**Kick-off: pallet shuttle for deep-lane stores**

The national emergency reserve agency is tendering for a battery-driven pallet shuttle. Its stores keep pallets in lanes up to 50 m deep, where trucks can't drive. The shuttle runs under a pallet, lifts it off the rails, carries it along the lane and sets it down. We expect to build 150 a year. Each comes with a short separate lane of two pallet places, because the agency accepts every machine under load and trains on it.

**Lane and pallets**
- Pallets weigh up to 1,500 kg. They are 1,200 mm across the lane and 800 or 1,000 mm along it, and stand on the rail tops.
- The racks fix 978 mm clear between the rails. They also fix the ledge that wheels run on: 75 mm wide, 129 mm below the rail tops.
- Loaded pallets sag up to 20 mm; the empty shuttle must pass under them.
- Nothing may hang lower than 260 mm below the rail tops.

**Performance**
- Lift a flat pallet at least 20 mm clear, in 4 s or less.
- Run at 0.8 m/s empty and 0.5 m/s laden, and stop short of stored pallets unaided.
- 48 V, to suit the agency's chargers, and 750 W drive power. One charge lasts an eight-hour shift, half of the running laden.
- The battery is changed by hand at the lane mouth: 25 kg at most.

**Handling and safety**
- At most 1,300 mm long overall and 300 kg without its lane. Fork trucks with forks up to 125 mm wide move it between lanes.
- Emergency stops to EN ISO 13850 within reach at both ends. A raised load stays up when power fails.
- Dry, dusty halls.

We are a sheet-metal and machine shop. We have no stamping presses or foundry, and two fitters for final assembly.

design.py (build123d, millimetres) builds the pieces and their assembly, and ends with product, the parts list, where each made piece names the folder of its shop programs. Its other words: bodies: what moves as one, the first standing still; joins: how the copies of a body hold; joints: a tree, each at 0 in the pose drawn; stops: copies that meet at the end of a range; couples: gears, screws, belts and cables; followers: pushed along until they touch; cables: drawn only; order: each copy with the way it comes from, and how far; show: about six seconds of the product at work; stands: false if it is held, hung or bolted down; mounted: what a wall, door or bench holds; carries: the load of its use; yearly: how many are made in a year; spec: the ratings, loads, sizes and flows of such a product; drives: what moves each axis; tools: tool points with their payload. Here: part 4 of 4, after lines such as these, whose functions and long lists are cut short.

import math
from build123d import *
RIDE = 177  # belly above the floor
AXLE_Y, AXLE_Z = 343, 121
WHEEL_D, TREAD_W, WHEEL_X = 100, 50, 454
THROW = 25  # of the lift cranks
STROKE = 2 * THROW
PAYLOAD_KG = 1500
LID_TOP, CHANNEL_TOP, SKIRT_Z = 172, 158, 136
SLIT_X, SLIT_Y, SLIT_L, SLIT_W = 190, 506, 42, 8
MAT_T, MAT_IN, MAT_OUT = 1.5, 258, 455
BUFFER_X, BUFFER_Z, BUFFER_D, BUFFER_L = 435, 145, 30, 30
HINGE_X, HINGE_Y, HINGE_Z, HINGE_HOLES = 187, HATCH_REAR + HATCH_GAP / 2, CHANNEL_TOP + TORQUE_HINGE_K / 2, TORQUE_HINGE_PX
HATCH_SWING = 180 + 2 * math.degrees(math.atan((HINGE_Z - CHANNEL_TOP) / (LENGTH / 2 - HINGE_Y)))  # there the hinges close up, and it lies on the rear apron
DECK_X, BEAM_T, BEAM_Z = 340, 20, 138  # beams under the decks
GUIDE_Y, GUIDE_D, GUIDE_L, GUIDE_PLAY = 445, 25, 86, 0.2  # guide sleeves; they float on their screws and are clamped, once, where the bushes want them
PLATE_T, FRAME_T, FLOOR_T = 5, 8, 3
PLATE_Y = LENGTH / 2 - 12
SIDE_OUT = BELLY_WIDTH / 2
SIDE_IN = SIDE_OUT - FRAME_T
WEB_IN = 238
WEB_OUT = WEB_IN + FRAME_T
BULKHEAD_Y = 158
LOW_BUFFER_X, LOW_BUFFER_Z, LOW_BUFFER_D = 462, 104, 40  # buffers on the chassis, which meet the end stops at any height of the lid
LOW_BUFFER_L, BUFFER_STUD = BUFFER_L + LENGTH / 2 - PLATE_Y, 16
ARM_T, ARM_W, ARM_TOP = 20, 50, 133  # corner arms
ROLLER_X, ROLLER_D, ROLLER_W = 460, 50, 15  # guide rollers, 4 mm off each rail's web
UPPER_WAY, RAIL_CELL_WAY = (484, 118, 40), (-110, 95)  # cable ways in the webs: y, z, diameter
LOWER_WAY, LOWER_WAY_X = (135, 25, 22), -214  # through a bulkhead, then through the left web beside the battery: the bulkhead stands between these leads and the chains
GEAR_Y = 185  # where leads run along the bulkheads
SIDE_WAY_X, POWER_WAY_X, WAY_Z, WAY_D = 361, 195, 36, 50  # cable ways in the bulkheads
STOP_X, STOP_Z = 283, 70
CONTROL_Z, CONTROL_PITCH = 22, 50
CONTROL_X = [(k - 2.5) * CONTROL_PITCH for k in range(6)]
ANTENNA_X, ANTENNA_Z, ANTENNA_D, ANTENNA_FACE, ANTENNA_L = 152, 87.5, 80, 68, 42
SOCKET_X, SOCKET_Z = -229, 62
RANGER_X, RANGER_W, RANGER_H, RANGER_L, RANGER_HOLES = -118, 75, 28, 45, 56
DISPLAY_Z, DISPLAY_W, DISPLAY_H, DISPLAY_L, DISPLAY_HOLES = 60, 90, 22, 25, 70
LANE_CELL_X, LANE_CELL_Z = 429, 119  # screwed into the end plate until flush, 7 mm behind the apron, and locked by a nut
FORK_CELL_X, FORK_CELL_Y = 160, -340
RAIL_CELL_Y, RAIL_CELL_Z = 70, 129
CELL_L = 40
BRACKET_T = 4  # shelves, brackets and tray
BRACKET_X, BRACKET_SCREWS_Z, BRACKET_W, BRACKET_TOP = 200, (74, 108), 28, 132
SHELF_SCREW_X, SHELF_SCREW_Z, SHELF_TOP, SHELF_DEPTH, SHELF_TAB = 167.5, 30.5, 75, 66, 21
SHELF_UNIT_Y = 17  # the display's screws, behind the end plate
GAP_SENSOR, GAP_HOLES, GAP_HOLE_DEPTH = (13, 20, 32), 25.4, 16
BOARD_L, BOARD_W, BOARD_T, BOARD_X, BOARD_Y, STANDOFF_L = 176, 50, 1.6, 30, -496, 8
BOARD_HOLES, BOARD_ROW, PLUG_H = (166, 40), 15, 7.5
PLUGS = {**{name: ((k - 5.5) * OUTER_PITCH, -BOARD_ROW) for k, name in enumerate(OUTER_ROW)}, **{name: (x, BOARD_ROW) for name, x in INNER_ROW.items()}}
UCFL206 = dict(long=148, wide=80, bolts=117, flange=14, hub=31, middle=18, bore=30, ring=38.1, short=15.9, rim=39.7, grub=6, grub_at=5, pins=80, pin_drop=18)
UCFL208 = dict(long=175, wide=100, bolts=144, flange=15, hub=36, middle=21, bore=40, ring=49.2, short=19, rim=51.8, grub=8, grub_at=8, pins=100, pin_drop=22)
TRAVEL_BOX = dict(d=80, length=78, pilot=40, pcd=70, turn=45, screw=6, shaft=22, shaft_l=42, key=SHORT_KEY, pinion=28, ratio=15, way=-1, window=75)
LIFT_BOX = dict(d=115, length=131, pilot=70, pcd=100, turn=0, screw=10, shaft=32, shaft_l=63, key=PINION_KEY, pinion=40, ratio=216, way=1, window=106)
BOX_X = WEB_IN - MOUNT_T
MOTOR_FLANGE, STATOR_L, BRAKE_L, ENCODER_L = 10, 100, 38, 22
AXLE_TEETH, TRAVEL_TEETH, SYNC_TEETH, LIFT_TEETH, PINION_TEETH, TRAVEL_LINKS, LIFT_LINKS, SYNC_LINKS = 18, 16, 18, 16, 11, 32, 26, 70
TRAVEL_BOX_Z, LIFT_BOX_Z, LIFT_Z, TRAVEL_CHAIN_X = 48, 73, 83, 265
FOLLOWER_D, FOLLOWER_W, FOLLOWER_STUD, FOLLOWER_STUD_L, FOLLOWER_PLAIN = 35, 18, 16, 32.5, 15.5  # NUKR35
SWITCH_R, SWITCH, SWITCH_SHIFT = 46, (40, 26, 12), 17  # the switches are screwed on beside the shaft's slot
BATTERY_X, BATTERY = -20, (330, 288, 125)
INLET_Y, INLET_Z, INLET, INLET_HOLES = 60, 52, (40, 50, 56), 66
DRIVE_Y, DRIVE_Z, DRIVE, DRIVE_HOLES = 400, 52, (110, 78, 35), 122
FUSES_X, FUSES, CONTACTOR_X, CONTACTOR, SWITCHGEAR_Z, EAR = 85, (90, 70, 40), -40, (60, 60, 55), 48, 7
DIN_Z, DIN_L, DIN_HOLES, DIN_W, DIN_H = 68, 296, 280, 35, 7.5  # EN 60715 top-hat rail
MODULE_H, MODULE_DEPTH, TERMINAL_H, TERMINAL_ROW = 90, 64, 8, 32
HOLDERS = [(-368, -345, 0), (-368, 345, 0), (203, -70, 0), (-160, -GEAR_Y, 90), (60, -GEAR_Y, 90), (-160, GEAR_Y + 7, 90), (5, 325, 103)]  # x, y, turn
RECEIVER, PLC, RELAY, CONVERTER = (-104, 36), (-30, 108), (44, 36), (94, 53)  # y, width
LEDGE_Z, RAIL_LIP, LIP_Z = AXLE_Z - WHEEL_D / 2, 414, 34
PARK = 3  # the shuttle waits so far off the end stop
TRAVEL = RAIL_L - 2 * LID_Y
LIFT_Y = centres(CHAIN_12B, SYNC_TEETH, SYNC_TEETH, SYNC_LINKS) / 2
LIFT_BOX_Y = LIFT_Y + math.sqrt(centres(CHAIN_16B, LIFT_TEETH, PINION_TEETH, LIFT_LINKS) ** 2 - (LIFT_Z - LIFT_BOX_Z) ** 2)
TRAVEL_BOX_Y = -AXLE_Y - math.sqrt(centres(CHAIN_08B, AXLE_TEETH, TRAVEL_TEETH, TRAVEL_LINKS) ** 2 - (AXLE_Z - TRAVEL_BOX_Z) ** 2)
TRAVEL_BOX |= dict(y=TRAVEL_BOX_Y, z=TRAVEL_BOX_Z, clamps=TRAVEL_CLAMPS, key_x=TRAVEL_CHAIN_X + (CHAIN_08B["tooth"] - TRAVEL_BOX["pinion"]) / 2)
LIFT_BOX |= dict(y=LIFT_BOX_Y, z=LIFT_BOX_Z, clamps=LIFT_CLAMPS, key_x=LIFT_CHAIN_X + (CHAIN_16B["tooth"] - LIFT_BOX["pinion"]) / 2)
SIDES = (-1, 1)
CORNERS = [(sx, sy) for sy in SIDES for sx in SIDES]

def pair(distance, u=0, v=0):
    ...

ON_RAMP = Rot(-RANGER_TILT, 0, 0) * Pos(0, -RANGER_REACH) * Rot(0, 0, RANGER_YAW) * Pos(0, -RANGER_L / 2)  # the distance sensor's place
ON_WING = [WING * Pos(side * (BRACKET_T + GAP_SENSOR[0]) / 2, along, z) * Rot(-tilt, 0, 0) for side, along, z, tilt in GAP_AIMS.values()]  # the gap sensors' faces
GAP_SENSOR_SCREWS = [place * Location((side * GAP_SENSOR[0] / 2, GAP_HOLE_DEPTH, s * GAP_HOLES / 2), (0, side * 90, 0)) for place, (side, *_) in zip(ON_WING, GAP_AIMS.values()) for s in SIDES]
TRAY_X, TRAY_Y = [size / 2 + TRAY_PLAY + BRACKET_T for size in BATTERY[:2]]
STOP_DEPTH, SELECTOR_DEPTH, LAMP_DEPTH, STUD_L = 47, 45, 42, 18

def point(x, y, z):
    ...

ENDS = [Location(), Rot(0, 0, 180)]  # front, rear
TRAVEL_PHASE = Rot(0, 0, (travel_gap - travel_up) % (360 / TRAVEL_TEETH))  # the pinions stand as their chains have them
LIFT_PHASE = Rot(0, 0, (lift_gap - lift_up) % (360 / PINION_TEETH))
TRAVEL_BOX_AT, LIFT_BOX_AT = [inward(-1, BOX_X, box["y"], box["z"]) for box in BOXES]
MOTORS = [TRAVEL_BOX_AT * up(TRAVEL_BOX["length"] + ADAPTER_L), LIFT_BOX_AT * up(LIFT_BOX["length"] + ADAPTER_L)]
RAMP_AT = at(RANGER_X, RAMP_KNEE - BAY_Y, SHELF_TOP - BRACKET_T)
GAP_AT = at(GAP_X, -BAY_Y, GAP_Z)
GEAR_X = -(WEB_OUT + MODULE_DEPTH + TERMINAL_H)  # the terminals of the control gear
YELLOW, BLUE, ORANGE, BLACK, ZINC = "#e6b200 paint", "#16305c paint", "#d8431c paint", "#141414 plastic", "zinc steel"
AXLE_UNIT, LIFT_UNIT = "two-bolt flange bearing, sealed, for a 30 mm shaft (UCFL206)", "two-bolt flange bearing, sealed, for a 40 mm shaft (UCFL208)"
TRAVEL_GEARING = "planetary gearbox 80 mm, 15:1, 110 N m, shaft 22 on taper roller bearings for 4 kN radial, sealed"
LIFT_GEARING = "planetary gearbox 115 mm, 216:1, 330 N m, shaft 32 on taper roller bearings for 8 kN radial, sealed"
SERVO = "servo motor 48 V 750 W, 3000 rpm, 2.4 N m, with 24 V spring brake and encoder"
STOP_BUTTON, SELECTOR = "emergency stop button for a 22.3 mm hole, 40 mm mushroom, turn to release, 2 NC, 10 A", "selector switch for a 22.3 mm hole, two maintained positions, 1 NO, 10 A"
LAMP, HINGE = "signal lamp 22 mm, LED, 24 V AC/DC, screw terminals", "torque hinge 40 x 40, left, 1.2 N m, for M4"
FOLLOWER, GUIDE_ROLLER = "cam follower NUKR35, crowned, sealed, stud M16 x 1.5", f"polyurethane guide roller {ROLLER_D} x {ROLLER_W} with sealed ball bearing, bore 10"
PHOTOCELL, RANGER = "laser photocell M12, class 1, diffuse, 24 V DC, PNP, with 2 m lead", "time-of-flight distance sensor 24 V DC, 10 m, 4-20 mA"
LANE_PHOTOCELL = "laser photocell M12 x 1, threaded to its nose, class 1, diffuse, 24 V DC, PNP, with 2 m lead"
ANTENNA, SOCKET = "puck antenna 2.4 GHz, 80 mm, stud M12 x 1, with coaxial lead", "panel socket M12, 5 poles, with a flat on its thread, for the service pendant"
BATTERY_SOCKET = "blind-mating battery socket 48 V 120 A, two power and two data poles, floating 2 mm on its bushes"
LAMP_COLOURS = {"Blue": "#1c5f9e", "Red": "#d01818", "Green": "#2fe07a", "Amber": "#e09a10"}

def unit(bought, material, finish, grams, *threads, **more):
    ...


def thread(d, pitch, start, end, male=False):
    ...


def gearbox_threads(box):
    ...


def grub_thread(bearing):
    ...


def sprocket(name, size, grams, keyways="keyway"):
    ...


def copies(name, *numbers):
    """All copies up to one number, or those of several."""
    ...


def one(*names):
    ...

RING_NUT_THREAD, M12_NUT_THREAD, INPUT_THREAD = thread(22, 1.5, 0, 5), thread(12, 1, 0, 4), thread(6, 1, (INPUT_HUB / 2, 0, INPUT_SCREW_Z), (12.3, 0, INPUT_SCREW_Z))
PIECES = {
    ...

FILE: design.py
    "Axle bearing housing": unit(AXLE_UNIT, "cast iron", "green paint", 790), "Axle bearing ring": unit(AXLE_UNIT, "bearing steel 100Cr6", "bright steel", 140, grub_thread(UCFL206)),
    "Lift bearing housing": unit(LIFT_UNIT, "cast iron", "green paint", 1321), "Lift bearing ring": unit(LIFT_UNIT, "bearing steel 100Cr6", "bright steel", 279, grub_thread(UCFL208)),
    "Guide roller": unit(GUIDE_ROLLER, "polyurethane", BLACK, 54), "Guide roller core": unit(GUIDE_ROLLER, "steel", "bright steel", 17),
    "Follower stud": unit(FOLLOWER, "bearing steel 100Cr6", "bright steel", 100, thread(FOLLOWER_STUD, 1.5, -FOLLOWER_STUD_L, -FOLLOWER_PLAIN, True)), "Follower roller": unit(FOLLOWER, "bearing steel 100Cr6", "bright steel", 70),
    "Travel gearbox": unit(TRAVEL_GEARING, "steel", "black paint", 1900, *gearbox_threads(TRAVEL_BOX)), "Travel gearbox output": unit(TRAVEL_GEARING, "steel", "bright steel", 750), "Travel gearbox input": unit(TRAVEL_GEARING, "steel", "bright steel", 230, INPUT_THREAD),
    "Lift gearbox": unit(LIFT_GEARING, "steel", "black paint", 5200, *gearbox_threads(LIFT_BOX)), "Lift gearbox output": unit(LIFT_GEARING, "steel", "bright steel", 4100), "Lift gearbox input": unit(LIFT_GEARING, "steel", "bright steel", 230, INPUT_THREAD),
    "Motor stator": unit(SERVO, "aluminium", "black paint", 1750), "Motor rotor": unit(SERVO, "steel", "bright steel", 850), "Motor brake": unit(SERVO, "steel", "dark grey paint", 750),
    "Brake disc": unit(SERVO, "aluminium", "grey paint", 45), "Motor encoder": unit(SERVO, "pa6", BLACK, 70),
    **sprocket("Axle sprocket", "08B-1", 390), **sprocket("Travel pinion", "08B-1", 390), **sprocket("Timing sprocket", "12B-1", 1300),
    **sprocket("Lift pinion", "16B-1", 950), **sprocket("Lift sprocket", "16B-1", 1900, "two keyways"),
    "Travel chain": unit(f"roller chain 08B-1, simplex, {TRAVEL_LINKS} pitches with connecting link", "steel", "blackened steel", 9 * TRAVEL_LINKS),
    "Lift chain": unit(f"roller chain 16B-1, simplex, {LIFT_LINKS} pitches with connecting link", "steel", "blackened steel", 69 * LIFT_LINKS),
    "Timing chain": unit(f"roller chain 12B-1, simplex, {SYNC_LINKS} pitches with connecting link", "steel", "blackened steel", 24 * SYNC_LINKS),
    **{name: unit(f"parabolic rubber buffer {d} x {length:g}, stud M8 x {BUFFER_STUD}", "rubber", "black rubber", grams, thread(8, 1.25, 0, -BUFFER_STUD, True))
       for name, d, length, grams in (("Buffer", BUFFER_D, BUFFER_L, 32), ("Chassis buffer", LOW_BUFFER_D, LOW_BUFFER_L, 65))},
    "Hinge moving leaf": unit(HINGE, "zinc die-cast", "black paint", 26.6), "Hinge fixed leaf": unit(HINGE, "zinc die-cast", "black paint", 32.5), "Hinge pin": unit(HINGE, "stainless steel 303", "stainless steel", 6),
    "Stop button body": unit(STOP_BUTTON, "pa6", BLACK, 14, thread(22, 1.5, -13, -0.5, True)), "Stop button head": unit(STOP_BUTTON, "pa6", "#e0241c plastic", 14),
    "Stop button nut": unit(STOP_BUTTON, "pa6", "grey plastic", 4, RING_NUT_THREAD), "Stop button contacts": unit(STOP_BUTTON, "pa6", "grey plastic", 28),
    "Selector body": unit(SELECTOR, "pa6", "chrome", 12, thread(22, 1.5, -13, -0.5, True)), "Selector handle": unit(SELECTOR, "pa6", BLACK, 7),
    "Selector nut": unit(SELECTOR, "pa6", "grey plastic", 2.5, RING_NUT_THREAD), "Selector contacts": unit(SELECTOR, "pa6", "grey plastic", 20),
    "Lamp body": unit(LAMP, "pa6", BLACK, 14, thread(22, 1.5, -27, -0.5, True)), "Lamp nut": unit(LAMP, "pa6", BLACK, 2, RING_NUT_THREAD),
    **{f"{colour} lens": unit(LAMP, "pc", f"{tint} plastic", 3) for colour, tint in LAMP_COLOURS.items()},
    "Antenna": unit(ANTENNA, "abs", BLACK, 160, thread(12, 1, -STUD_L, -0.5, True)), "Antenna nut": unit(ANTENNA, "brass", "nickel", 4, M12_NUT_THREAD),
    "Service socket": unit(SOCKET, "brass", "nickel", 18, thread(12, 1, -STUD_L, -0.5, True)), "Service socket insert": unit(SOCKET, "pa6", BLACK, 1), "Service socket nut": unit(SOCKET, "brass", "nickel", 4, M12_NUT_THREAD),
    "Photocell": unit(PHOTOCELL, "brass", "nickel", 25, thread(12, 1, -CELL_L + 8, -0.5, True)), "Photocell nut": unit(PHOTOCELL, "brass", "nickel", 4, M12_NUT_THREAD),
    "Lane photocell": unit(LANE_PHOTOCELL, "brass", "nickel", 22, thread(12, 1, -CELL_L + 8, 0, True)), "Lane photocell nut": unit(LANE_PHOTOCELL, "brass", "nickel", 4, M12_NUT_THREAD),
    "Gap sensor": unit("time-of-flight distance sensor 13 x 32 x 20, 24 V DC, 50 to 1,000 mm, 4-20 mA, with 2 m lead", "abs", BLACK, 20),
    "Distance sensor": unit(RANGER, "abs", "#12284a plastic", 120), "Distance sensor window": unit(RANGER, "acrylic", "#2a0808 plastic", 3),
    "Charge display": unit("battery charge display 24 V, 10 bars, pulse-width input", "abs", BLACK, 55, *[thread(4, 0.7, (x, DISPLAY_H / 2 + 1, -SHELF_UNIT_Y), (x, DISPLAY_H / 2 - 7, -SHELF_UNIT_Y)) for x, _ in pair(DISPLAY_HOLES)]),
    "Lift switch": unit("inductive proximity switch 40 x 26 x 12, 24 V DC, PNP, 4 mm", "pbt", "#d8431c plastic", 30),
    "Battery": unit("lithium iron phosphate battery 48 V 40 Ah in a steel case, with protection and management board (CAN), 63 A fuse, thermistor and plug", "steel", "dark grey paint", 19000),
    "Battery socket": unit(BATTERY_SOCKET, "pc", "grey plastic", 130), "Battery contact": unit(BATTERY_SOCKET, "copper", "copper", 12),
    "Data contact": unit(BATTERY_SOCKET, "copper", "copper", 1.7), "Float bush": unit(BATTERY_SOCKET, "steel", ZINC, 1.5),
    "Servo drive": unit("servo drive 48 V, 25 A, 60 A peak, with brake output and safe torque off", "aluminium", "black paint", 450),
    "Fuse block": unit("fuse block 58 V with cover and minus bar, slow fuses: 40 A travel, 30 A lift, 10 A control", "pa6", BLACK, 220),
    "Contactor": unit("DC contactor 48 V 100 A, coil 24 V with suppressor", "pa6", "grey plastic", 400),
    "Top hat rail": unit(f"top-hat rail EN 60715 35 x 7.5 x {DIN_L}", "steel", ZINC, 105),
    "Radio receiver": unit("radio receiver 2.4 GHz, 24 V, for top-hat rail", "abs", "grey plastic", 140), "Controller": unit("compact PLC 24 V, 24 inputs, 6 analogue inputs, 16 outputs, CAN, for top-hat rail", "abs", "dark grey plastic", 420),
    "Safety relay": unit("safety relay 24 V, two channels, for top-hat rail", "abs", "yellow plastic", 200), "Converter": unit("DC converter 48 V to 24 V 5 A, with remote on/off input, for top-hat rail", "aluminium", "aluminium", 380),
}

FRAME = (one("Floor", "Left web", "Right web", "Front plate", "Rear plate") + copies("Corner arm", 4) + copies("Buffer strut", 4)
         + [copy for name in ("Side plate", "Bulkhead", "Jack block", "Fork guide", "Fork ramp") for copy in copies(name, 2)])
BODIES = {
    "lane": one("Slotted rail", "Rail"),
    "chassis": FRAME + one("Travel gearbox", "Lift gearbox", "Travel gearbox plate", "Lift gearbox plate", "Travel chain", "Lift chain", "Timing chain", "Chain slipper", "Lamp strip", "Selector guard", "Strip screw", "Antenna", "Antenna nut",
                           "Service socket", "Service socket insert", "Service socket nut", "Charge display", "Battery tray", "Battery socket", "Fuse block", "Contactor", "Top hat rail",
                           "Radio receiver", "Controller", "Safety relay", "Converter", *[f"{colour} lens" for colour in LAMP_COLOURS])
    + [copy for name, count in {
        "Guide bush": 4, "Fork strip": 2, "Upper grommet": 4, "Lower grommet": 4, "Bulkhead grommet": 4, "Side grommet": 5, "Floor plug": 4, "Side plug": 8, "Cable holder": len(HOLDERS), "Chassis buffer": 4,
        "Axle bearing housing": 2, "Lift bearing housing": 4, "Bearing bolt": 12, "Bearing nut": 12, "Spring pin": 12, "Washer M8": 8, "Clamp bolt": 8, "Jack screw": 2, "Jack lock screw": 2,
        "Idler stub": 2, "Stub bolt": 8, "Wheel bearing inner ring": 4, "Guide roller core": 4, "Washer M10": 4, "Roller screw": 4, "Motor stator": 2, "Motor brake": 2, "Motor encoder": 2, "Motor screw": 8,
        "Washer M6": 4, "Travel gearbox screw": 4, "Lift gearbox screw": 4, "Slipper sleeve": 2, "Slipper screw": 2, "Slipper nut": 2, "Lift switch": 2, "Switch screw": 4, "Bumper": 4, "Bumper screw": 8,
        "Stop button body": 4, "Stop button nut": 4, "Stop button contacts": 4, "Selector body": 2, "Selector nut": 2, "Selector contacts": 2, "Lamp body": 4, "Lamp nut": 4, "Guard screw": 2,
        "Sensor shelf": 2, "Sensor ramp": 2, "Photocell bracket": 4, "Plate screw": 12, "Photocell": 8, "Photocell nut": 8, "Distance sensor": 2, "Distance sensor window": 2, "Sensor screw": 4, "Screw M4x10": 6,
        "Lane photocell": 4, "Lane photocell nut": 4, "Gap sensor bracket": 2, "Bracket screw": 4, "Gap sensor": 4, "Gap sensor screw": 8, "Tray washer": 4, "Tray screw": 4,
        "Standoff": 10, "Junction board": 2, "Board screw": 10, "Screw M5x10": 2, "Battery contact": 2, "Data contact": 2, "Float bush": 2, "Socket screw": 2, "Servo drive": 2, "Screw M5x12": 8}.items() for copy in copies(name, count)]
    + copies("End washer", 3, 4) + copies("Wheel screw", 3, 4) + copies("Nut M8", *range(5, 13)),
    "drive axle": one("Drive axle", "Axle sprocket", "Hub set screw", "Key 10x25") + copies("Key 8x25", 2) + [copy for name in ("Drive hub", "Drive tyre", "Axle bearing ring", "Axle grub screw", "End washer", "Wheel screw") for copy in copies(name, 2)],
    **{f"idler {k}": [f"Idler hub-{k}", f"Idler tyre-{k}", f"Circlip-{k}"] + copies("Wheel bearing outer ring", 2 * k - 1, 2 * k) for k in (1, 2)},
    **{f"guide roller {k}": [f"Guide roller-{k}"] for k in range(1, 5)},
    "travel output": one("Travel gearbox output", "Travel pinion", "Key 6x25") + ["Hub set screw-2"],
    "travel rotor": one("Travel gearbox input", "Motor rotor", "Brake disc") + ["Hub set screw-7"],
    "lift output": one("Lift gearbox output", "Lift pinion", "Key 10x50") + ["Hub set screw-3"],
    "lift rotor": ["Lift gearbox input-1", "Motor rotor-2", "Brake disc-2", "Hub set screw-8"],
    "front shaft": one("Lift shaft", "Timing sprocket", "Key 12x45", "Switch flag", "Flag screw") + ["Hub set screw-5"]
    + [copy for name in ("Crank", "Crank keeper", "Keeper screw", "Follower stud", "Key 8x22", "Lift bearing ring", "Lift grub screw") for copy in copies(name, 1, 2)],
    "rear shaft": ["Lift shaft-2", "Timing sprocket-2", "Lift sprocket-1"] + copies("Key 12x45", 2, 3, 4) + copies("Hub set screw", 4, 6)
    + [copy for name in ("Crank", "Crank keeper", "Keeper screw", "Follower stud", "Key 8x22", "Lift bearing ring", "Lift grub screw") for copy in copies(name, 3, 4)],
    **{f"follower {k}": [f"Follower roller-{k}"] for k in range(1, 5)},
    "lid": one("Lid", "Left mat", "Right mat") + [copy for name, count in {
        "Apron": 2, "Gusset": 4, "Deck beam": 2, "Wear strip": 4, "Wear strip screw": 8, "Guide sleeve": 4, "Guide screw": 4, "Lid clip": 4, "Rubbing pad": 2, "Pad washer": 2, "Pad screw": 2, "Buffer": 4, "Nut M8": 4,
        "Hinge fixed leaf": 2, "Hinge pin": 2, "Hatch rest": 2, "Rest screw": 4, "Hatch cushion": 2}.items() for copy in copies(name, count)]
    + [copy for name in ("Hinge screw", "Hinge nut") for copy in copies(name, 5, 6, 7, 8)],
    "hatch": one("Hatch", "Finger cup") + copies("Hinge moving leaf", 2) + copies("Hinge screw", 4) + copies("Hinge nut", 4),
    "battery": one("Battery"),
    **{f"stop {k}": [f"Stop button head-{k}"] for k in range(1, 5)},
    "power selector": ["Selector handle-1"], "mode selector": ["Selector handle-2"],
}

ENTRY_GUIDES = [f"{side} entry guide-{end}" for end in (1, 2) for side in ("Left", "Right")]
# MAG fillet welds, stitched, in a jig; those of the entry guides and buffer struts run through
WELDS = ([(plate, other) for plate in copies("Side plate", 2) + one("Left web", "Right web") for other in one("Floor", "Front plate", "Rear plate") + copies("Bulkhead", 2)]
         + [("Floor-1", other) for other in one("Front plate", "Rear plate") + copies("Bulkhead", 2)] + [(f"Corner arm-{k + 1}", f"Side plate-{k % 2 + 1}") for k in range(4)]
         + [(f"Buffer strut-{k}", other) for k in range(1, 5) for other in (f"Corner arm-{k}", "Front plate-1" if k < 3 else "Rear plate-1")]
         + [seam for k in (1, 2) for seam in ((f"Jack block-{k}", "Left web-1"), (f"Fork guide-{k}", "Floor-1"), (f"Fork ramp-{k}", f"Fork guide-{k}"))]
         + [seam for k, guide in enumerate(ENTRY_GUIDES, 1) for seam in ((f"Guide back-{k}", guide), (f"Guide tie-{k}", guide), (f"Guide tie-{k}", f"Guide back-{k}"))]
         + [("Lid-1", other) for other in copies("Apron", 2) + copies("Gusset", 4) + copies("Deck beam", 2)]
         + [(f"Gusset-{k + 1}", f"Apron-{k // 2 + 1}") for k in range(4)] + [(beam, apron) for beam in copies("Deck beam", 2) for apron in copies("Apron", 2)])
JOINS = ([[*seam, "weld"] for seam in WELDS]
         + [[f"Guide bush-{k}", f"Corner arm-{k}", "press"] for k in range(1, 5)]
         + [[f"Spring pin-{k + 1}", plate, "press"] for k, plate in enumerate(plate for plate in copies("Side plate", 2) + 2 * one("Left web", "Right web") for _ in SIDES)]
         + [[f"Wheel bearing outer ring-{k + 1}", f"Idler hub-{k // 2 + 1}", "press"] for k in range(4)]
         + [[f"{wheel} tyre-{k}", f"{wheel} hub-{k}", "overmould"] for wheel in ("Drive", "Idler") for k in (1, 2)]
         + [[mat, "Lid-1", "glue"] for mat in one("Left mat", "Right mat")] + [[f"Fork strip-{k}", f"Fork guide-{k}", "glue"] for k in (1, 2)]
         + [[f"Hatch cushion-{k}", f"Hatch rest-{k}", "glue"] for k in (1, 2)]
         # lenses, contacts and insert come fitted in their bought units
         + [[f"{colour} lens-1", f"Lamp body-{k}", "press"] for k, colour in enumerate(LAMP_COLOURS, 1)]
         + [[contact, "Battery socket-1", "press"] for contact in copies("Battery contact", 2) + copies("Data contact", 2)] + [["Service socket insert-1", "Service socket-1", "press"]]
         + [["Finger cup-1", "Hatch-1", "glue"]] + [[holder, "Floor-1", "glue"] for holder in copies("Cable holder", len(HOLDERS))]
         + [[module, "Top hat rail-1", "snap"] for module in one("Radio receiver", "Controller", "Safety relay", "Converter")])


def hinge(name, on, place, axis, **more):
    return {"name": name, "type": "hinge", "on": on, "moves": name, "at": point(*place), "axis": list(axis), **more}


def slide(name, on, place, axis, travel, **more):
    return {"name": name, "type": "slide", "on": on, "moves": name, "at": point(*place), "axis": list(axis), "range": [0, travel], **more}


ACROSS, UPRIGHT = (-1, 0, 0), (0, 0, 1)

JOINTS = [
    slide("travel", "lane", (0, 0, LEDGE_Z), (0, 1, 0), TRAVEL, range=[-PARK, TRAVEL - PARK], moves="chassis", lifts_off=True),
    hinge("drive axle", "chassis", (0, -AXLE_Y, AXLE_Z), ACROSS),
    *[hinge(f"idler {k + 1}", "chassis", (s * WHEEL_X, AXLE_Y, AXLE_Z), ACROSS) for k, s in enumerate(SIDES)],
    *[hinge(f"guide roller {k + 1}", "chassis", (sx * ROLLER_X, sy * GUIDE_Y, ARM_TOP - ARM_T - 2 - ROLLER_W / 2), UPRIGHT) for k, (sx, sy) in enumerate(CORNERS)],
    hinge("travel output", "chassis", (-BOX_X, TRAVEL_BOX_Y, TRAVEL_BOX_Z), ACROSS),
    hinge("travel rotor", "chassis", (MOTORS[0].position.X, TRAVEL_BOX_Y, TRAVEL_BOX_Z), ACROSS),
    hinge("lift", "chassis", (0, LIFT_Y, LIFT_Z), ACROSS, moves="rear shaft", range=[0, 180]),
    hinge("front shaft", "chassis", (0, -LIFT_Y, LIFT_Z), ACROSS),
    hinge("lift output", "chassis", (-BOX_X, LIFT_BOX_Y, LIFT_BOX_Z), ACROSS),
    hinge("lift rotor", "chassis", (MOTORS[1].position.X, LIFT_BOX_Y, LIFT_BOX_Z), ACROSS),
    *[hinge(f"follower {k + 1}", "front shaft" if sy < 0 else "rear shaft", (sx * DECK_X, sy * LIFT_Y, LIFT_Z - THROW), ACROSS) for k, (sx, sy) in enumerate(CORNERS)],
    slide("lid", "chassis", (DECK_X, GUIDE_Y, ARM_TOP), UPRIGHT, STROKE),
    # the hatch is laid right over for a battery change; its hinges hold it between 60 and 120 degrees, and brake its fall to either side
    hinge("hatch", "lid", (0, HINGE_Y, HINGE_Z), ACROSS, range=[0, HATCH_SWING], holds_by="hand"),
    slide("battery", "chassis", (BATTERY_X, 0, FLOOR_T + BRACKET_T), UPRIGHT, LID_TOP, comes_out=True, holds_by="hand", after={"hatch": 180}),
    *[slide(f"stop {k + 1}", "chassis", (-sx * sy * STOP_X, sy * PLATE_Y, STOP_Z), (0, -sy, 0), 5, holds_by=[f"Stop button body-{k + 1}", f"Stop button head-{k + 1}"]) for k, (sx, sy) in enumerate(CORNERS)],
    *[hinge(f"{name} selector", "chassis", (CONTROL_X[k], -PLATE_Y, CONTROL_Z), (0, -1, 0), range=[-90, 0], holds_by=[f"Selector body-{k + 1}", f"Selector handle-{k + 1}"]) for k, name in enumerate(("power", "mode"))],
]
COUPLES = [
    *[{"follows": wheel, "drive": "travel", "friction": True, "ratio": 360 / math.pi / WHEEL_D, "between": [tyre, rail]}
      for wheel, tyre, rail in (("drive axle", "Drive tyre-1", "Slotted rail-1"), ("idler 1", "Idler tyre-1", "Slotted rail-1"), ("idler 2", "Idler tyre-2", "Rail-1"))],
    {"follows": "travel output", "drive": "drive axle", "between": ["Travel pinion-1", "Axle sprocket-1"], "belt": "Travel chain-1"},
    {"follows": "travel rotor", "drive": "travel output", "ratio": TRAVEL_BOX["ratio"], "between": one("Travel gearbox input", "Travel gearbox output"), "unit": True},
    {"follows": "front shaft", "drive": "lift", "between": copies("Timing sprocket", 2), "belt": "Timing chain-1"},
    {"follows": "lift output", "drive": "lift", "between": ["Lift pinion-1", "Lift sprocket-1"], "belt": "Lift chain-1"},
    {"follows": "lift rotor", "drive": "lift output", "ratio": LIFT_BOX["ratio"], "between": one("Lift gearbox input", "Lift gearbox output"), "unit": True},
]

# ---------------------------------------------------------------- order of assembly
LEFT, RIGHT, FRONT, REAR, ABOVE, BELOW = [-1, 0, 0], [1, 0, 0], [0, -1, 0], [0, 1, 0], [0, 0, 1], [0, 0, -1]


def put(what, way=None, travel=40):
    return {"put": [what] if isinstance(what, str) else what, **({"from": way, "travel": travel} if way else {})}


def steered(what, *path):
    return {"put": [what] if isinstance(what, str) else what, "path": [list(move) for move in path]}


def keyway_side(place):
    return [round(c, 4) for c in Plane(place).x_dir]


def group(name, *steps):
    return {"group": name, "steps": list(steps)}


def lane_steps():
    steps = [put(copies("Sole plate", 6)), put(copies("End post", 4) + copies("Middle post", 2), ABOVE), put(copies("Foot bolt", 12), ABOVE)]
    for end, (out, back) in enumerate(((FRONT, REAR), (REAR, FRONT))):
        four = range(4 * end + 1, 4 * end + 5)
        steps += [put([f"Left rail head-{end + 1}", f"Right rail head-{end + 1}"], out, 80), put(copies("Post bolt", *four), out), put(copies("Post nut", *four), back, 20)]
    steps += [put(one("Slotted rail", "Rail"), ABOVE, 200), put(copies("Rail screw", 1, 2, 7, 8, 9, 10), RIGHT, 30), put(copies("Rail screw", 3, 4, 5, 6, 11, 12), LEFT, 30),
              put(copies("Rail nut", 1, 2, 7, 8, 9, 10), LEFT, 16), put(copies("Rail nut", 3, 4, 5, 6, 11, 12), RIGHT, 16)]
    for k, (guide, (sx, sy)) in enumerate(zip(ENTRY_GUIDES, CORNERS), 1):
        out, back, outboard, inboard, two = [0, sy, 0], [0, -sy, 0], [-sx * sy, 0, 0], [sx * sy, 0, 0], (2 * k - 1, 2 * k)
        steps += [group(f"end stop {k}", put(guide), put(f"Guide tie-{k}", back), put(f"Guide back-{k}", back, 150)), put(f"@end stop {k}", out, 150),
                  put(copies("Entry guide screw", *two), out, 30), put(copies("Entry guide nut", *two), back, 20),
                  put(copies("Rail screw", *[n + 12 for n in two]), inboard, 30), put(copies("Rail nut", *[n + 12 for n in two]), outboard, 16)]
    return steps


def frame_steps():
    return [put("Floor-1"), put(copies("Fork guide", 2), BELOW), put(copies("Fork ramp", 2), BELOW), put(copies("Bulkhead", 2), ABOVE), put(one("Left web", "Right web"), ABOVE, 160), put(copies("Jack block", 2), RIGHT),
            put("Side plate-1", LEFT), put("Side plate-2", RIGHT), put(copies("Corner arm", 1, 3), LEFT, 100), put(copies("Corner arm", 2, 4), RIGHT, 100), put("Front plate-1", FRONT), put("Rear plate-1", REAR),
            put(copies("Buffer strut", 4), ABOVE, 60)]


def fitting_steps():
    return [put(copies("Guide bush", 4), ABOVE), put(copies("Fork strip", 2), BELOW), put(copies("Cable holder", len(HOLDERS)), ABOVE, 160),
            put(copies("Chassis buffer", 2), FRONT, 20), put(copies("Chassis buffer", 3, 4), REAR, 20),
            put(copies("Upper grommet", 1, 3) + copies("Lower grommet", 1, 2) + copies("Side grommet", 2, 4), RIGHT, 14),
            put(copies("Upper grommet", 2, 4) + copies("Side grommet", 1, 3, 5), LEFT, 14),
            put(copies("Bulkhead grommet", 1, 3) + ["Lower grommet-3"], REAR, 14), put(copies("Bulkhead grommet", 2, 4) + ["Lower grommet-4"], FRONT, 14),
            put("Jack screw-1", REAR, 20), put("Jack screw-2", FRONT, 20), put(copies("Jack lock screw", 2), RIGHT, 12)]


def lift_steps():  # each flange unit is set true in a jig, then drilled through the plate's holes and pinned
    steps = []
    for k in (1, 2):
        units = [put([f"Lift bearing housing-{n}", f"Lift bearing ring-{n}"], out, 135) for n, out in ((2 * k - 1, LEFT), (2 * k, RIGHT))]
        steps += [group(f"lift shaft {k}", put(f"Lift shaft-{k}"), *units), put(f"@lift shaft {k}", ABOVE, 120)]
    steps += [put(copies("Bearing bolt", 5, 6, 9, 10), LEFT, 47), put(copies("Bearing bolt", 7, 8, 11, 12), RIGHT, 47), put(copies("Bearing nut", 5, 6, 9, 10), RIGHT, 26), put(copies("Bearing nut", 7, 8, 11, 12), LEFT, 26),
              put(copies("Spring pin", 5, 6, 9, 10), LEFT, 45), put(copies("Spring pin", 7, 8, 11, 12), RIGHT, 45), put(copies("Lift grub screw", 4), ABOVE, 15),
              steered("Lift switch-1", (-14, 0, 0), (0, 40, 0), (0, 0, 130)), put("Lift switch-2", LEFT, 5), put(copies("Switch screw", 4), LEFT, 24),
              steered(copies("Key 12x45", 1, 2), (0, 0, 5.5), (10, 0, 0), (0, 0, 80)), steered("Key 12x45-3", (0, 0, 5.5), (-10, 0, 0), (0, 0, 80)), steered("Key 12x45-4", (0, 0, -5.5), (-20, 0, 0), (0, -30, 0), (0, 0, 120)),
              steered(one("Lift sprocket"), (-85, 0, 0), (0, 0, 150)), steered(one("Switch flag"), (-75, 0, 0), (0, 0, 140)), steered(copies("Timing sprocket", 2), (85, 0, 0), (0, 0, 140)),
              put("Flag screw-1", ABOVE, 20), put(copies("Hub set screw", 4, 5, 6), ABOVE, 30), put(copies("Key 8x22", 4), ABOVE, 80)]
    for out, two in ((LEFT, (1, 3)), (RIGHT, (2, 4))):
        steps += [steered(copies("Crank", *two), (40 * out[0], 0, 0), (0, 0, 130)), put(copies("Crank keeper", *two), out, 20), put(copies("Keeper screw", *two), out, 25)]
    return steps + [steered([f"Follower stud-{k + 1}", f"Follower roller-{k + 1}"], (sx * 36, 0, 0), (0, 0, 130)) for k, (sx, _) in enumerate(CORNERS)]


def wheel_steps():
    steps = [group("axle", put("Drive axle-1"), put("Key 10x25-1", ABOVE), put("Axle sprocket-1", LEFT, 240), put("Hub set screw-1", ABOVE)), put("@axle", ABOVE, 90)]
    for k, (out, back) in enumerate(((LEFT, RIGHT), (RIGHT, LEFT)), 1):
        steps += [put([f"Axle bearing housing-{k}", f"Axle bearing ring-{k}"], out, 75), put(copies("Bearing bolt", 2 * k - 1, 2 * k), out, 50), put(copies("Bearing nut", 2 * k - 1, 2 * k), back, 26),
                  put(copies("Spring pin", 2 * k - 1, 2 * k), out, 30), put(f"Axle grub screw-{k}", ABOVE, 15), put(f"Key 8x25-{k}", ABOVE),
                  group(f"drive wheel {k}", put(f"Drive hub-{k}"), {"put": [f"Drive tyre-{k}"], "in_place": "poured"}), put(f"@drive wheel {k}", out, 50),
                  put(f"Idler stub-{k}", out), put(copies("Stub bolt", *range(4 * k - 3, 4 * k + 1)), out, 25),
                  group(f"idler wheel {k}", put(f"Idler hub-{k}"), {"put": [f"Idler tyre-{k}"], "in_place": "poured"},
                        *[put([f"Wheel bearing inner ring-{n}", f"Wheel bearing outer ring-{n}"], out, 50) for n in (2 * k - 1, 2 * k)], put(f"Circlip-{k}", out, 15)),
                  put(f"@idler wheel {k}", out, 50), put(copies("End washer", k, k + 2), out, 15), put(copies("Wheel screw", k, k + 2), out, 25)]
    steps += [put(copies("Washer M10", 4), BELOW, 10)] + [put([f"Guide roller-{k}", f"Guide roller core-{k}"], BELOW) for k in range(1, 5)]
    return steps + [put(copies("Roller screw", 4), BELOW)]


def gearmotor_steps():
    steps = []
    for k, (name, key, place, inboard, reach) in enumerate((("Travel", "Key 6x25-1", TRAVEL_BOX_AT * TRAVEL_PHASE, 36, 22), ("Lift", "Key 10x50-1", LIFT_BOX_AT * LIFT_PHASE, 55, 350)), 1):
        four = range(4 * k - 3, 4 * k + 1)
        steps += [group(f"{name} gearmotor", put(one(f"{name} gearbox", f"{name} gearbox output", f"{name} gearbox input")),
                        put([f"{part}-{k}" for part in ("Motor stator", "Motor rotor", "Motor brake", "Brake disc", "Motor encoder")], RIGHT), put(copies("Motor screw", *four), RIGHT, 25),
                        put(f"Hub set screw-{k + 6}", ABOVE), put(f"{name} gearbox plate-1", LEFT, 70), put(copies(f"{name} gearbox screw", 4), LEFT, 30),
                        put(key, keyway_side(place), 20), put(f"{name} pinion-1", LEFT, 60), put(f"Hub set screw-{k + 1}", keyway_side(place), 20)),
                  steered(f"@{name} gearmotor", (inboard, 0, 0), (0, 0, 170)), put(copies("Washer M8", *four), RIGHT, reach), put(copies("Clamp bolt", *four), RIGHT, reach)]
    return steps


def chain_steps():
    return [put("Chain slipper-1", ABOVE, 150), put(copies("Slipper sleeve", 2), RIGHT, 50), put(copies("Washer M6", 2), RIGHT, 10), put(copies("Slipper screw", 2), RIGHT, 70),
            put(copies("Washer M6", 3, 4), LEFT, 14), put(copies("Slipper nut", 2), LEFT, 14), *[{"put": [chain], "in_place": "threaded"} for chain in one("Travel chain", "Lift chain", "Timing chain")]]


def panel_steps():
    steps = []
    for end, (out, back) in enumerate(((FRONT, REAR), (REAR, FRONT))):
        two, four, five, six = [range(n * end + 1, n * end + n + 1) for n in (2, 4, 5, 6)]
        steps += [put(copies("Bumper", *two), out), put(copies("Bumper screw", *four), out, 45), put(copies("Nut M8", *[k + 4 for k in four]), back, 12)]
        steps += [put([f"Stop button body-{k}", f"Stop button head-{k}"], out, 20) for k in two]
        steps += [put(copies("Stop button nut", *two), back, 10), put(copies("Stop button contacts", *two), back, 5), put(copies("Lane photocell", *two), out, 45), put(copies("Lane photocell nut", *two), back, 38)]
        if end == 0:
            steps += [put([f"Selector body-{k}", f"Selector handle-{k}"], out, 20) for k in (1, 2)] + [put([f"Lamp body-{k}", f"{colour} lens-1"], out, 45) for k, colour in enumerate(LAMP_COLOURS, 1)]
            steps += [put(copies("Selector nut", 2) + copies("Lamp nut", 4), back, 39), put(copies("Selector contacts", 2), back, 5), put("Antenna-1", out, 25), put(one("Service socket", "Service socket insert"), out, 25),
                      put(one("Antenna nut", "Service socket nut"), back, 16), put("Lamp strip-1", out, 30), put("Selector guard-1", out, 30), put(copies("Guard screw", 2) + one("Strip screw"), out)]
        k, tilted = end + 1, [round(c, 4) for c in Plane(ENDS[end] * ON_RAMP).z_dir]
        steps += [group(f"shelf {k}", put(f"Sensor shelf-{k}"), *([put("Charge display-1", BELOW), put(copies("Screw M4x10", 2), ABOVE, 12)] if end == 0 else []),
                        put(f"Sensor ramp-{k}", BELOW), put(copies("Screw M4x10", *[n + 2 for n in two]), ABOVE, 12),
                        put([f"Distance sensor-{k}", f"Distance sensor window-{k}"], tilted), put(copies("Sensor screw", *two), tilted, 30),
                        put(copies("Standoff", *five), ABOVE, 10), put(f"Junction board-{k}", ABOVE), put(copies("Board screw", *five), ABOVE, 10)),
                  steered(f"@shelf {k}", [22 * c for c in back], (0, 0, 140))]
        for n in two:
            steps += [group(f"pallet photocell {n}", put(f"Photocell bracket-{n}"), put(f"Photocell-{n}", ABOVE, 45), put(f"Photocell nut-{n}", BELOW, 40)), put(f"@pallet photocell {n}", ABOVE, 100)]
        gap_steps = [put(f"Gap sensor bracket-{k}")]
        for n, screw in zip(two, GAP_SENSOR_SCREWS[::2]):
            aside = [round(c, 4) for c in Plane(ENDS[end] * screw).z_dir]
            gap_steps += [put(f"Gap sensor-{n}", aside, 20), put(copies("Gap sensor screw", 2 * n - 1, 2 * n), aside, 20)]
        steps += [put(copies("Plate screw", *six), out, 15), group(f"gap sensors {k}", *gap_steps), put(f"@gap sensors {k}", ABOVE, 70), put(copies("Bracket screw", *two), out, 15)]
    return steps + [put(copies("Photocell", 5, 6), BELOW, 45), put(copies("Photocell nut", 5, 6), ABOVE, 40), put("Photocell-7", LEFT, 45), put("Photocell-8", RIGHT, 45), put("Photocell nut-7", RIGHT, 32), put("Photocell nut-8", LEFT, 32)]


def control_steps():
    return [put(one("Fuse block", "Contactor"), REAR, 5), put(copies("Screw M5x12", 5, 6, 7, 8), REAR, 14), put(copies("Servo drive", 2), LEFT, 5), put(copies("Screw M5x12", 4), LEFT, 14),
            put("Top hat rail-1", LEFT, 10), put(copies("Screw M5x10", 2), LEFT, 20), put(one("Radio receiver", "Controller", "Safety relay", "Converter"), LEFT, 10),
            group("tray", put("Battery tray-1"), put(one("Battery socket") + copies("Battery contact", 2) + copies("Data contact", 2) + copies("Float bush", 2), RIGHT),
                  put(copies("Socket screw", 2), RIGHT, 14)), put("@tray", ABOVE, 160),
            put(copies("Tray washer", 4), BELOW, 10), put(copies("Tray screw", 4), BELOW, 12)]


def lid_steps():
    steps = [group("lid weldment", put("Lid-1"), put(copies("Deck beam", 2), BELOW), put(copies("Gusset", 4), BELOW), put("Apron-1", FRONT), put("Apron-2", REAR)), put("@lid weldment"),
             put(one("Left mat", "Right mat"), ABOVE), put(copies("Wear strip", 4), BELOW), put(copies("Wear strip screw", 8), BELOW)]
    for k, (out, back) in enumerate(((FRONT, REAR), (REAR, FRONT)), 1):
        steps += [put(f"Rubbing pad-{k}", back, 10), put(f"Pad washer-{k}", out, 10), put(f"Pad screw-{k}", out, 15), put(copies("Buffer", 2 * k - 1, 2 * k), out, 20), put(copies("Nut M8", 2 * k - 1, 2 * k), back, 15)]
    return steps + [put(copies("Hatch rest", 2), BELOW), put(copies("Rest screw", 4), ABOVE), put(copies("Hatch cushion", 2), ABOVE), put("Hatch-1", ABOVE), put("Finger cup-1", BELOW),
                    *[put([f"Hinge fixed leaf-{k}", f"Hinge moving leaf-{k}", f"Hinge pin-{k}"], ABOVE) for k in (1, 2)], put(copies("Hinge screw", 8), ABOVE), put(copies("Hinge nut", 8), BELOW, 15)]


ORDER = [
    *lane_steps(),
    group("shuttle", group("frame", *frame_steps()), put("@frame"), *fitting_steps(), *panel_steps(), *control_steps(), *lift_steps(), *gearmotor_steps(), *wheel_steps(), *chain_steps(), put("Battery-1", ABOVE, 170),
          group("platform", *lid_steps()), put("@platform", ABOVE, 110), put(copies("Guide sleeve", 4), BELOW, 150), put(copies("Guide screw", 4), BELOW, 160),
          put(copies("Lid clip", 1, 3), LEFT, 85), put(copies("Lid clip", 2, 4), RIGHT, 85),
          put(copies("Floor plug", 4), BELOW, 15), put(copies("Side plug", 1, 3, 5, 7), LEFT, 15), put(copies("Side plug", 2, 4, 6, 8), RIGHT, 15)),
    put("@shuttle", ABOVE, 250),
]

# ---------------------------------------------------------------- harness
SIGNAL_D, SCREENED_D, CONTROL_D, LEAD_D, POWER_D, TRUNK_D = 4, 5, 6, 7, 9, 10
BEND = 3.3  # radius, in diameters
PLUG_Z = SHELF_TOP + STANDOFF_L + BOARD_T + PLUG_H
RISER_Y, OVER_Z = -460, 146  # leads from the panel rise behind the shelf and come down on the outer row of plugs
INNER_Y, OUTER_Y = BOARD_Y + BOARD_ROW, BOARD_Y - BOARD_ROW
HIGH_ROW = DIN_Z + TERMINAL_ROW
DRIVE_FACE, DRIVE_END = WEB_IN - DRIVE[2] - 6, DRIVE_Y - DRIVE[0] / 2
FUSE_FACE = BULKHEAD_Y + FRAME_T / 2 + FUSES[2]
PAST_WEB, SOCKET_TAIL_X = WEB_OUT + 9, BATTERY_X + TRAY_X + 32


def cable(d, *corners, finish="black rubber"):
    """Runs straight from corner to corner, and round each of them."""
    corners = [Vector(*point(*corner)) for corner in corners]
    ways = [(b - a).normalized() for a, b in zip(corners, corners[1:])]
    marks = [(corners[0], ways[0])]
    for corner, before, after in zip(corners[1:], ways, ways[1:]):
        run = BEND * d * math.tan(math.radians(before.get_angle(after)) / 2)
        marks += [(corner - before * run, before), (corner + after * run, after)]
    marks.append((corners[-1], ways[-1]))
    return {"d": d, "finish": finish, "through": [["chassis", [round(c, 2) for c in place], [round(c, 4) for c in way]] for place, way in marks]}


def plug_x(name):
    return BOARD_X + PLUGS[name][0]


def over_the_shelf(name, *start):
    return cable(SIGNAL_D, *start, (plug_x(name), OUTER_Y, OVER_Z), (plug_x(name), OUTER_Y, PLUG_Z), finish="grey plastic")


def panel_leads():
    tails = {"display": (0, PLATE_T + DISPLAY_L, DISPLAY_Z - 1)}
    tails |= {name: (x, SELECTOR_DEPTH if k < 2 else LAMP_DEPTH, CONTROL_Z) for k, (name, x) in enumerate(zip(("power", "mode", "blue", "red", "green", "amber"), CONTROL_X))}
    leads = [over_the_shelf(name, (x, depth - PLATE_Y, z), (x, RISER_Y, z), (plug_x(name), RISER_Y, OVER_Z)) for name, (x, depth, z) in tails.items()]
    leads.append(over_the_shelf("service", (SOCKET_X, STUD_L - PLATE_Y, SOCKET_Z), (SOCKET_X, RISER_Y - 35, SOCKET_Z), (SOCKET_X + 35, RISER_Y, SOCKET_Z), (plug_x("service"), RISER_Y, OVER_Z)))
    for s, name in zip(SIDES, ("fork left", "fork right")):
        x = s * FORK_CELL_X
        leads.append(over_the_shelf(name, (x, FORK_CELL_Y, CELL_L), (x, FORK_CELL_Y, 95), (x, FORK_CELL_Y - 40, 95), (plug_x(name), RISER_Y + 20, OVER_Z)))
    return leads


def end_leads(end):
    """From the inner row of plugs; end is 1 at the front and -1 at the rear."""
    way_y, tail = -UPPER_WAY[0], BRACKET_TOP - CELL_L
    back = (RAMP_AT * ON_RAMP * Pos(0, RANGER_L, RANGER_H / 2)).position - Vector(0, 0, RIDE)
    runs = [("range", 122, (RANGER_X + 40, RISER_Y - 8, 122), (RANGER_X, RISER_Y - 8, back.Z), tuple(back))]
    for s, side in zip(SIDES, ("left", "right")):
        block = (s * (STOP_X + 5), STOP_DEPTH - 8 - PLATE_Y)
        runs += [(f"stop {side}", 106, (s * PAST_WEB, INNER_Y, 106), (*block, 106), (*block, STOP_Z + 19)),
                 (f"lane {side}", 112, (s * PAST_WEB, way_y, 112), (s * (SIDE_IN - 14), way_y, LANE_CELL_Z), (s * LANE_CELL_X, way_y, LANE_CELL_Z), (s * LANE_CELL_X, CELL_L - PLATE_Y, LANE_CELL_Z)),
                 (f"pallet {side}", 117, (s * (BRACKET_X - 40), RISER_Y - 13, 117), (s * BRACKET_X, RISER_Y - 13, tail - 15), (s * BRACKET_X, -SLIT_Y, tail - 15), (s * BRACKET_X, -SLIT_Y, tail))]
    return [cable(SIGNAL_D, *[(end * x, end * y, z) for x, y, z in ((plug_x(name), INNER_Y, PLUG_Z), (plug_x(name), INNER_Y, high), *rest)], finish="grey plastic") for name, high, *rest in runs]


def gap_leads(end):
    """From the backs of the gap sensors to the outer row of plugs: one passes over the inner row's leads, the other under them."""
    def behind_sensor(place, distance, above):
        return tuple((GAP_AT * place * Pos(0, GAP_SENSOR[1] + distance, above)).position - Vector(0, 0, RIDE))

    (middle, high), (near, low) = [(behind_sensor(place, 0, above), behind_sensor(place, run, above)) for place, (run, above) in zip(ON_WING, ((5, 13), (14, 0)))]
    runs = {"middle gap": [middle, high, (high[0], RISER_Y, OVER_Z)], "near gap": [near, low, (low[0], RISER_Y, low[2])]}
    return [cable(SIGNAL_D, *[(end * x, end * y, z) for x, y, z in (*run, (plug_x(name), RISER_Y, OVER_Z), (plug_x(name), OUTER_Y, OVER_Z), (plug_x(name), OUTER_Y, PLUG_Z))], finish="grey plastic") for name, run in runs.items()]


def by_lower_way(y, aside, above, x):
    """From a run along a bulkhead at y, through that bulkhead and the left web, out to x; aside and above are the lead's place in the grommets."""
    way_x, way_y, z = LOWER_WAY_X + aside, math.copysign(LOWER_WAY[0] - aside, y), LOWER_WAY[1] + above
    return (way_x, y, z), (way_x, way_y, z), (x, way_y, z)


def to_terminal(x, y, z):
    """Along the left side plate, and into a module."""
    return (x, y, z), (GEAR_X, y, z)


def trunks(end):
    """From a junction board to the controller and to the safety relay."""
    trunk, loop = plug_x("trunk"), plug_x("stop loop")
    runs = [(TRUNK_D, "grey plastic", trunk, [(end * trunk, INNER_Y, 135), (-PAST_WEB, -484, 128), (-373, -505, 128), (-373, -505, 29)], PLC[0] + 5 - 14 * end),
            (SCREENED_D, "yellow plastic", loop, [(end * loop, INNER_Y, 127), (end * loop - 28, -470, 127), (-PAST_WEB, -475, 122), (-370, -475, 122), (-370, -475, 44)], RELAY[0] - 8 * end)]
    return [cable(d, (end * x, end * INNER_Y, PLUG_Z), *[(x, end * y, z) for x, y, z in way], *to_terminal(way[-1][0], terminal, way[-1][2]), finish=finish) for d, finish, x, way, terminal in runs]


def motor_leads(place, y, z):
    """Phases, brake and encoder, to the face of the drive."""
    start = place.position.X
    runs = [(POWER_D, start + STATOR_L - 10, y, z + 48, DRIVE_Z + 24, "orange plastic"), (SIGNAL_D, start + STATOR_L + BRAKE_L, y + 33, z, DRIVE_Z - 10, "black rubber"),
            (SCREENED_D, start + STATOR_L + BRAKE_L + ENCODER_L, y, z, DRIVE_Z - 10, "green plastic")]
    return [cable(d, (x, y, z), (DRIVE_FACE - 85, y, z), (DRIVE_FACE - 30, y, low), (DRIVE_FACE, y, low), finish=finish) for d, x, y, z, low, finish in runs]


def power_leads():
    socket_x, fuse_left, fuse_right = SOCKET_TAIL_X, FUSES_X - FUSES[0] / 2, FUSES_X + FUSES[0] / 2
    leads = [cable(LEAD_D, (socket_x, INLET_Y + INLET[1] / 2, z), (socket_x, GEAR_Y, z), (fuse_right, GEAR_Y, z), finish=finish) for z, finish in ((WAY_Z + 5, "red plastic"), (WAY_Z - 5, "black rubber"))]
    leads += [cable(LEAD_D, (fuse_left, GEAR_Y, z), (CONTACTOR_X + CONTACTOR[0] / 2, GEAR_Y, z), finish="red plastic") for z in (SWITCHGEAR_Z - 16, SWITCHGEAR_Z + 16)]
    return leads + [
        cable(POWER_D, (fuse_right - 15, FUSE_FACE, 24), (fuse_right - 15, 235, 24), (203, 235, 28), (203, -200, 29), (216, -300, 24), (216, -DRIVE_END, 24)),
        cable(POWER_D, (fuse_right - 35, FUSE_FACE, 24), (fuse_right - 35, 270, 24), (216, 290, 24), (216, DRIVE_END, 24)),
        cable(CONTROL_D, (fuse_left + 15, FUSE_FACE, 23), (fuse_left + 15, 232, 23), (-95, 232, 22), (-130, GEAR_Y + 5, 22), *by_lower_way(GEAR_Y + 5, 1.5, -3.3, -352), *to_terminal(-352, CONVERTER[0] - 8, 30))]


def control_leads():
    switch = (-WEB_OUT - SWITCH[2] / 2, SWITCH_SHIFT + SWITCH[0] / 2 - LIFT_Y)
    low, high, cell_x, aerial_y = LIFT_Z - SWITCH_R, LIFT_Z + SWITCH_R, SIDE_OUT - CELL_L, INNER_Y - 8.5
    links = [(CONVERTER[0] - 12, RELAY[0] + 10, 15, 4), (RELAY[0] - 10, PLC[0] + 25, 15, 4), (CONVERTER[0] + 12, PLC[0], 26, -5), (PLC[0] - 40, RECEIVER[0], 15, 4)]
    return [
        cable(SCREENED_D, (ANTENNA_X, STUD_L - PLATE_Y, ANTENNA_Z), (ANTENNA_X, aerial_y, ANTENNA_Z), (ANTENNA_X - 30, aerial_y, 119), (-362, aerial_y, 119), (-362, aerial_y, 46), *to_terminal(-362, RECEIVER[0], 44)),
        cable(SIGNAL_D, (CONTACTOR_X - CONTACTOR[0] / 2, GEAR_Y + 12, 36), (-150, GEAR_Y + 12, 36), *by_lower_way(GEAR_Y + 12, -4, 0, -365), *to_terminal(-365, RELAY[0], 28), finish="yellow plastic"),
        cable(CONTROL_D, (DRIVE_FACE, DRIVE_END + 15, 24), (160, DRIVE_END + 15, 24), (-105, 300, 29), (-120, GEAR_Y + 5, 29), *by_lower_way(GEAR_Y + 5, 1.5, 3.3, -358), *to_terminal(-358, PLC[0] + 40, 40), finish="purple plastic"),
        cable(CONTROL_D, (DRIVE_FACE, -DRIVE_END - 15, 24), (130, -DRIVE_END - 15, 24), (130, -GEAR_Y - 4, 30), *by_lower_way(-GEAR_Y - 4, 0, 3, -365), *to_terminal(-365, PLC[0] - 24, 38), finish="purple plastic"),
        cable(SIGNAL_D, (*switch, low), (switch[0], -196, low), (-349, -196, 36), *to_terminal(-349, PLC[0] - 48, 36), finish="grey plastic"),
        cable(SIGNAL_D, (*switch, high), (switch[0], -197, high), (-290, -180, high), (-290, -180, 55), (-355, -180, 42), *to_terminal(-355, PLC[0] - 40, 36), finish="grey plastic"),
        cable(SIGNAL_D, (-cell_x, RAIL_CELL_Y, RAIL_CELL_Z), (16 - cell_x, RAIL_CELL_Y, RAIL_CELL_Z), *to_terminal(16 - cell_x, PLC[0] + 42, HIGH_ROW + 8), finish="grey plastic"),
        cable(SIGNAL_D, (cell_x, -RAIL_CELL_Y, RAIL_CELL_Z), (cell_x - 20, -RAIL_CELL_Y, RAIL_CELL_Z), (cell_x - 55, *RAIL_CELL_WAY), (205, *RAIL_CELL_WAY), (205, RAIL_CELL_WAY[0], 48), (205, 4 - GEAR_Y, 48),
              (160, 4 - GEAR_Y, 48), (110, 4 - GEAR_Y, 20), *by_lower_way(4 - GEAR_Y, 0, -4, -358), *to_terminal(-358, PLC[0] - 32, 28), finish="grey plastic"),
        cable(SIGNAL_D, (SOCKET_TAIL_X, INLET_Y - INLET[1] / 2, 38), (SOCKET_TAIL_X, 0, 38), (POWER_WAY_X, -40, 38), (POWER_WAY_X, -220, 38), (170, -300, 44), (170, -DRIVE_END - 15, 44), (DRIVE_FACE, -DRIVE_END - 15, 44),
              finish="purple plastic"),
        *[cable(SIGNAL_D, (GEAR_X, a, HIGH_ROW + dz), (GEAR_X - out, a, HIGH_ROW + dz), *to_terminal(GEAR_X - out, b, HIGH_ROW + dz), finish="blue plastic") for a, b, out, dz in links]]


# Supply: 48 V, 40 Ah battery -> socket -> two 10 mm2 leads -> fuse block.
#   48 V drives, one at a time: fuse block -> contactor -> 40 A and 30 A fuses -> 2 x 4 mm2 to each servo drive.
#   48 V control, 10 A fuse -> converter -> 24 V, 5 A (3 A drawn): controller, safety relay, receiver, brakes, and by the trunks both junction boards (1 A fuse each).
# Power selector: junction board -> trunk -> a through terminal at the controller -> the converter's on/off input, which it pulls to 0 V. Off, there is no 24 V and the contactor is open.
# Each motor: 4 x 2.5 mm2 phases (19 A; 30 A for the second that a laden start takes, 57 A at most), 24 V brake (0.5 A) from its drive's brake output, screened encoder lead to its drive.
# Each drive: CAN, 24 V and safe torque off from the controller and the safety relay, in one lead.
# The battery's management board: data poles -> the travel drive's second CAN plug -> controller, which shows the charge by pulse width, and brings the shuttle home at 15 %.
# Four stop buttons, two channels in series: junction boards -> stop loops -> safety relay -> contactor coil and safe torque off; the brakes then fall in. The handset resets the relay.
# Lane, distance and gap sensors (six analogue inputs), mode selector, lamps, display and service socket: junction board -> trunk -> controller.
# Both ends take the same board; the rear end has no control panel, so of its outer row of plugs only the gap sensors' are used.
# A laden shuttle reads its distance to a stored pallet down to 90 mm, and counts the rest on the travel motor's encoder; with the lid down it passes under pallets, and the aprons cover the gap sensors.
CABLES = [*power_leads(), *motor_leads(MOTORS[0], TRAVEL_BOX_Y, TRAVEL_BOX_Z), *motor_leads(MOTORS[1], LIFT_BOX_Y, LIFT_BOX_Z), *control_leads(), *panel_leads(), *[lead for end in SIDES for lead in trunks(end) + end_leads(end) + gap_leads(end)]]

product = {
    "name": "Pallet shuttle",
    "yearly": 150,
    "pieces": PIECES,
    "bodies": BODIES,
    "joins": JOINS,
    "joints": JOINTS,
    # the chassis buffers meet the end stops at any height of the lid; with the lid down, the aprons' buffers do too
    "stops": [{"joint": "travel", "at": -PARK, "between": ["Chassis buffer-1", "Left entry guide-1"]}, {"joint": "travel", "at": TRAVEL - PARK, "between": ["Chassis buffer-3", "Left entry guide-2"]},
              {"joint": "battery", "at": 0, "between": ["Battery-1", "Battery tray-1"]},
              {"joint": "hatch", "at": HATCH_SWING, "between": ["Hatch-1", "Apron-2"]}],
    "couples": COUPLES,
    "followers": [{"joint": "lid", "between": ["Wear strip-3", "Follower roller-3"], "toward": -1}],
    # travel: 2.4 N m, 7.2 at the peak, x 15 x 18 / 16 x 0.91 on a 50 mm radius; 1,500 kg roll with 260 N and start at 0.5 m/s2 with 1,140 N
    # lift: the servo drive limits the motor to 1.7 N m, which x 216 x 0.9 is the gearbox's 330 N m; x 16 / 11 x 0.97 at the cranks, with 7.1 kN in the chain
    "drives": [{"joint": "travel", "by": ["Motor stator-1", "Motor rotor-1"], "rated": 735, "peak": 2210, "speed": 930, "brake": True},
               {"joint": "lift", "by": ["Motor stator-2", "Motor rotor-2"], "rated": 460, "peak": 465, "speed": 57, "brake": True}],
    "tools": [{"on": "Lid-1", "at": point(0, 0, LID_TOP + MAT_T), "payload_kg": PAYLOAD_KG}],
    "cables": CABLES,
    "order": ORDER,
    "show": [{"light": True, "seconds": 0.3}, {"move": {"lift": 180}, "seconds": 1.5}, {"move": {"travel": TRAVEL - 2 * PARK}, "seconds": 2}, {"move": {"lift": 0}, "seconds": 1.5}, {"move": {"travel": 0}, "seconds": 1.5}],
    "carries": [{"on": one("Left mat", "Right mat"), "newtons": round(PAYLOAD_KG * 9.81)}],
    "stands": False,
    "mounted": copies("Sole plate", 6),
    "spec": {"grams": 353000, "volts": 48, "watts": 750, "run_hours": 8,
             "work": [{"drive": "lift", "by": "motor", "out": "lid", "travel": STROKE, "newtons": round(PAYLOAD_KG * 9.81), "rated": 460000}]},
}
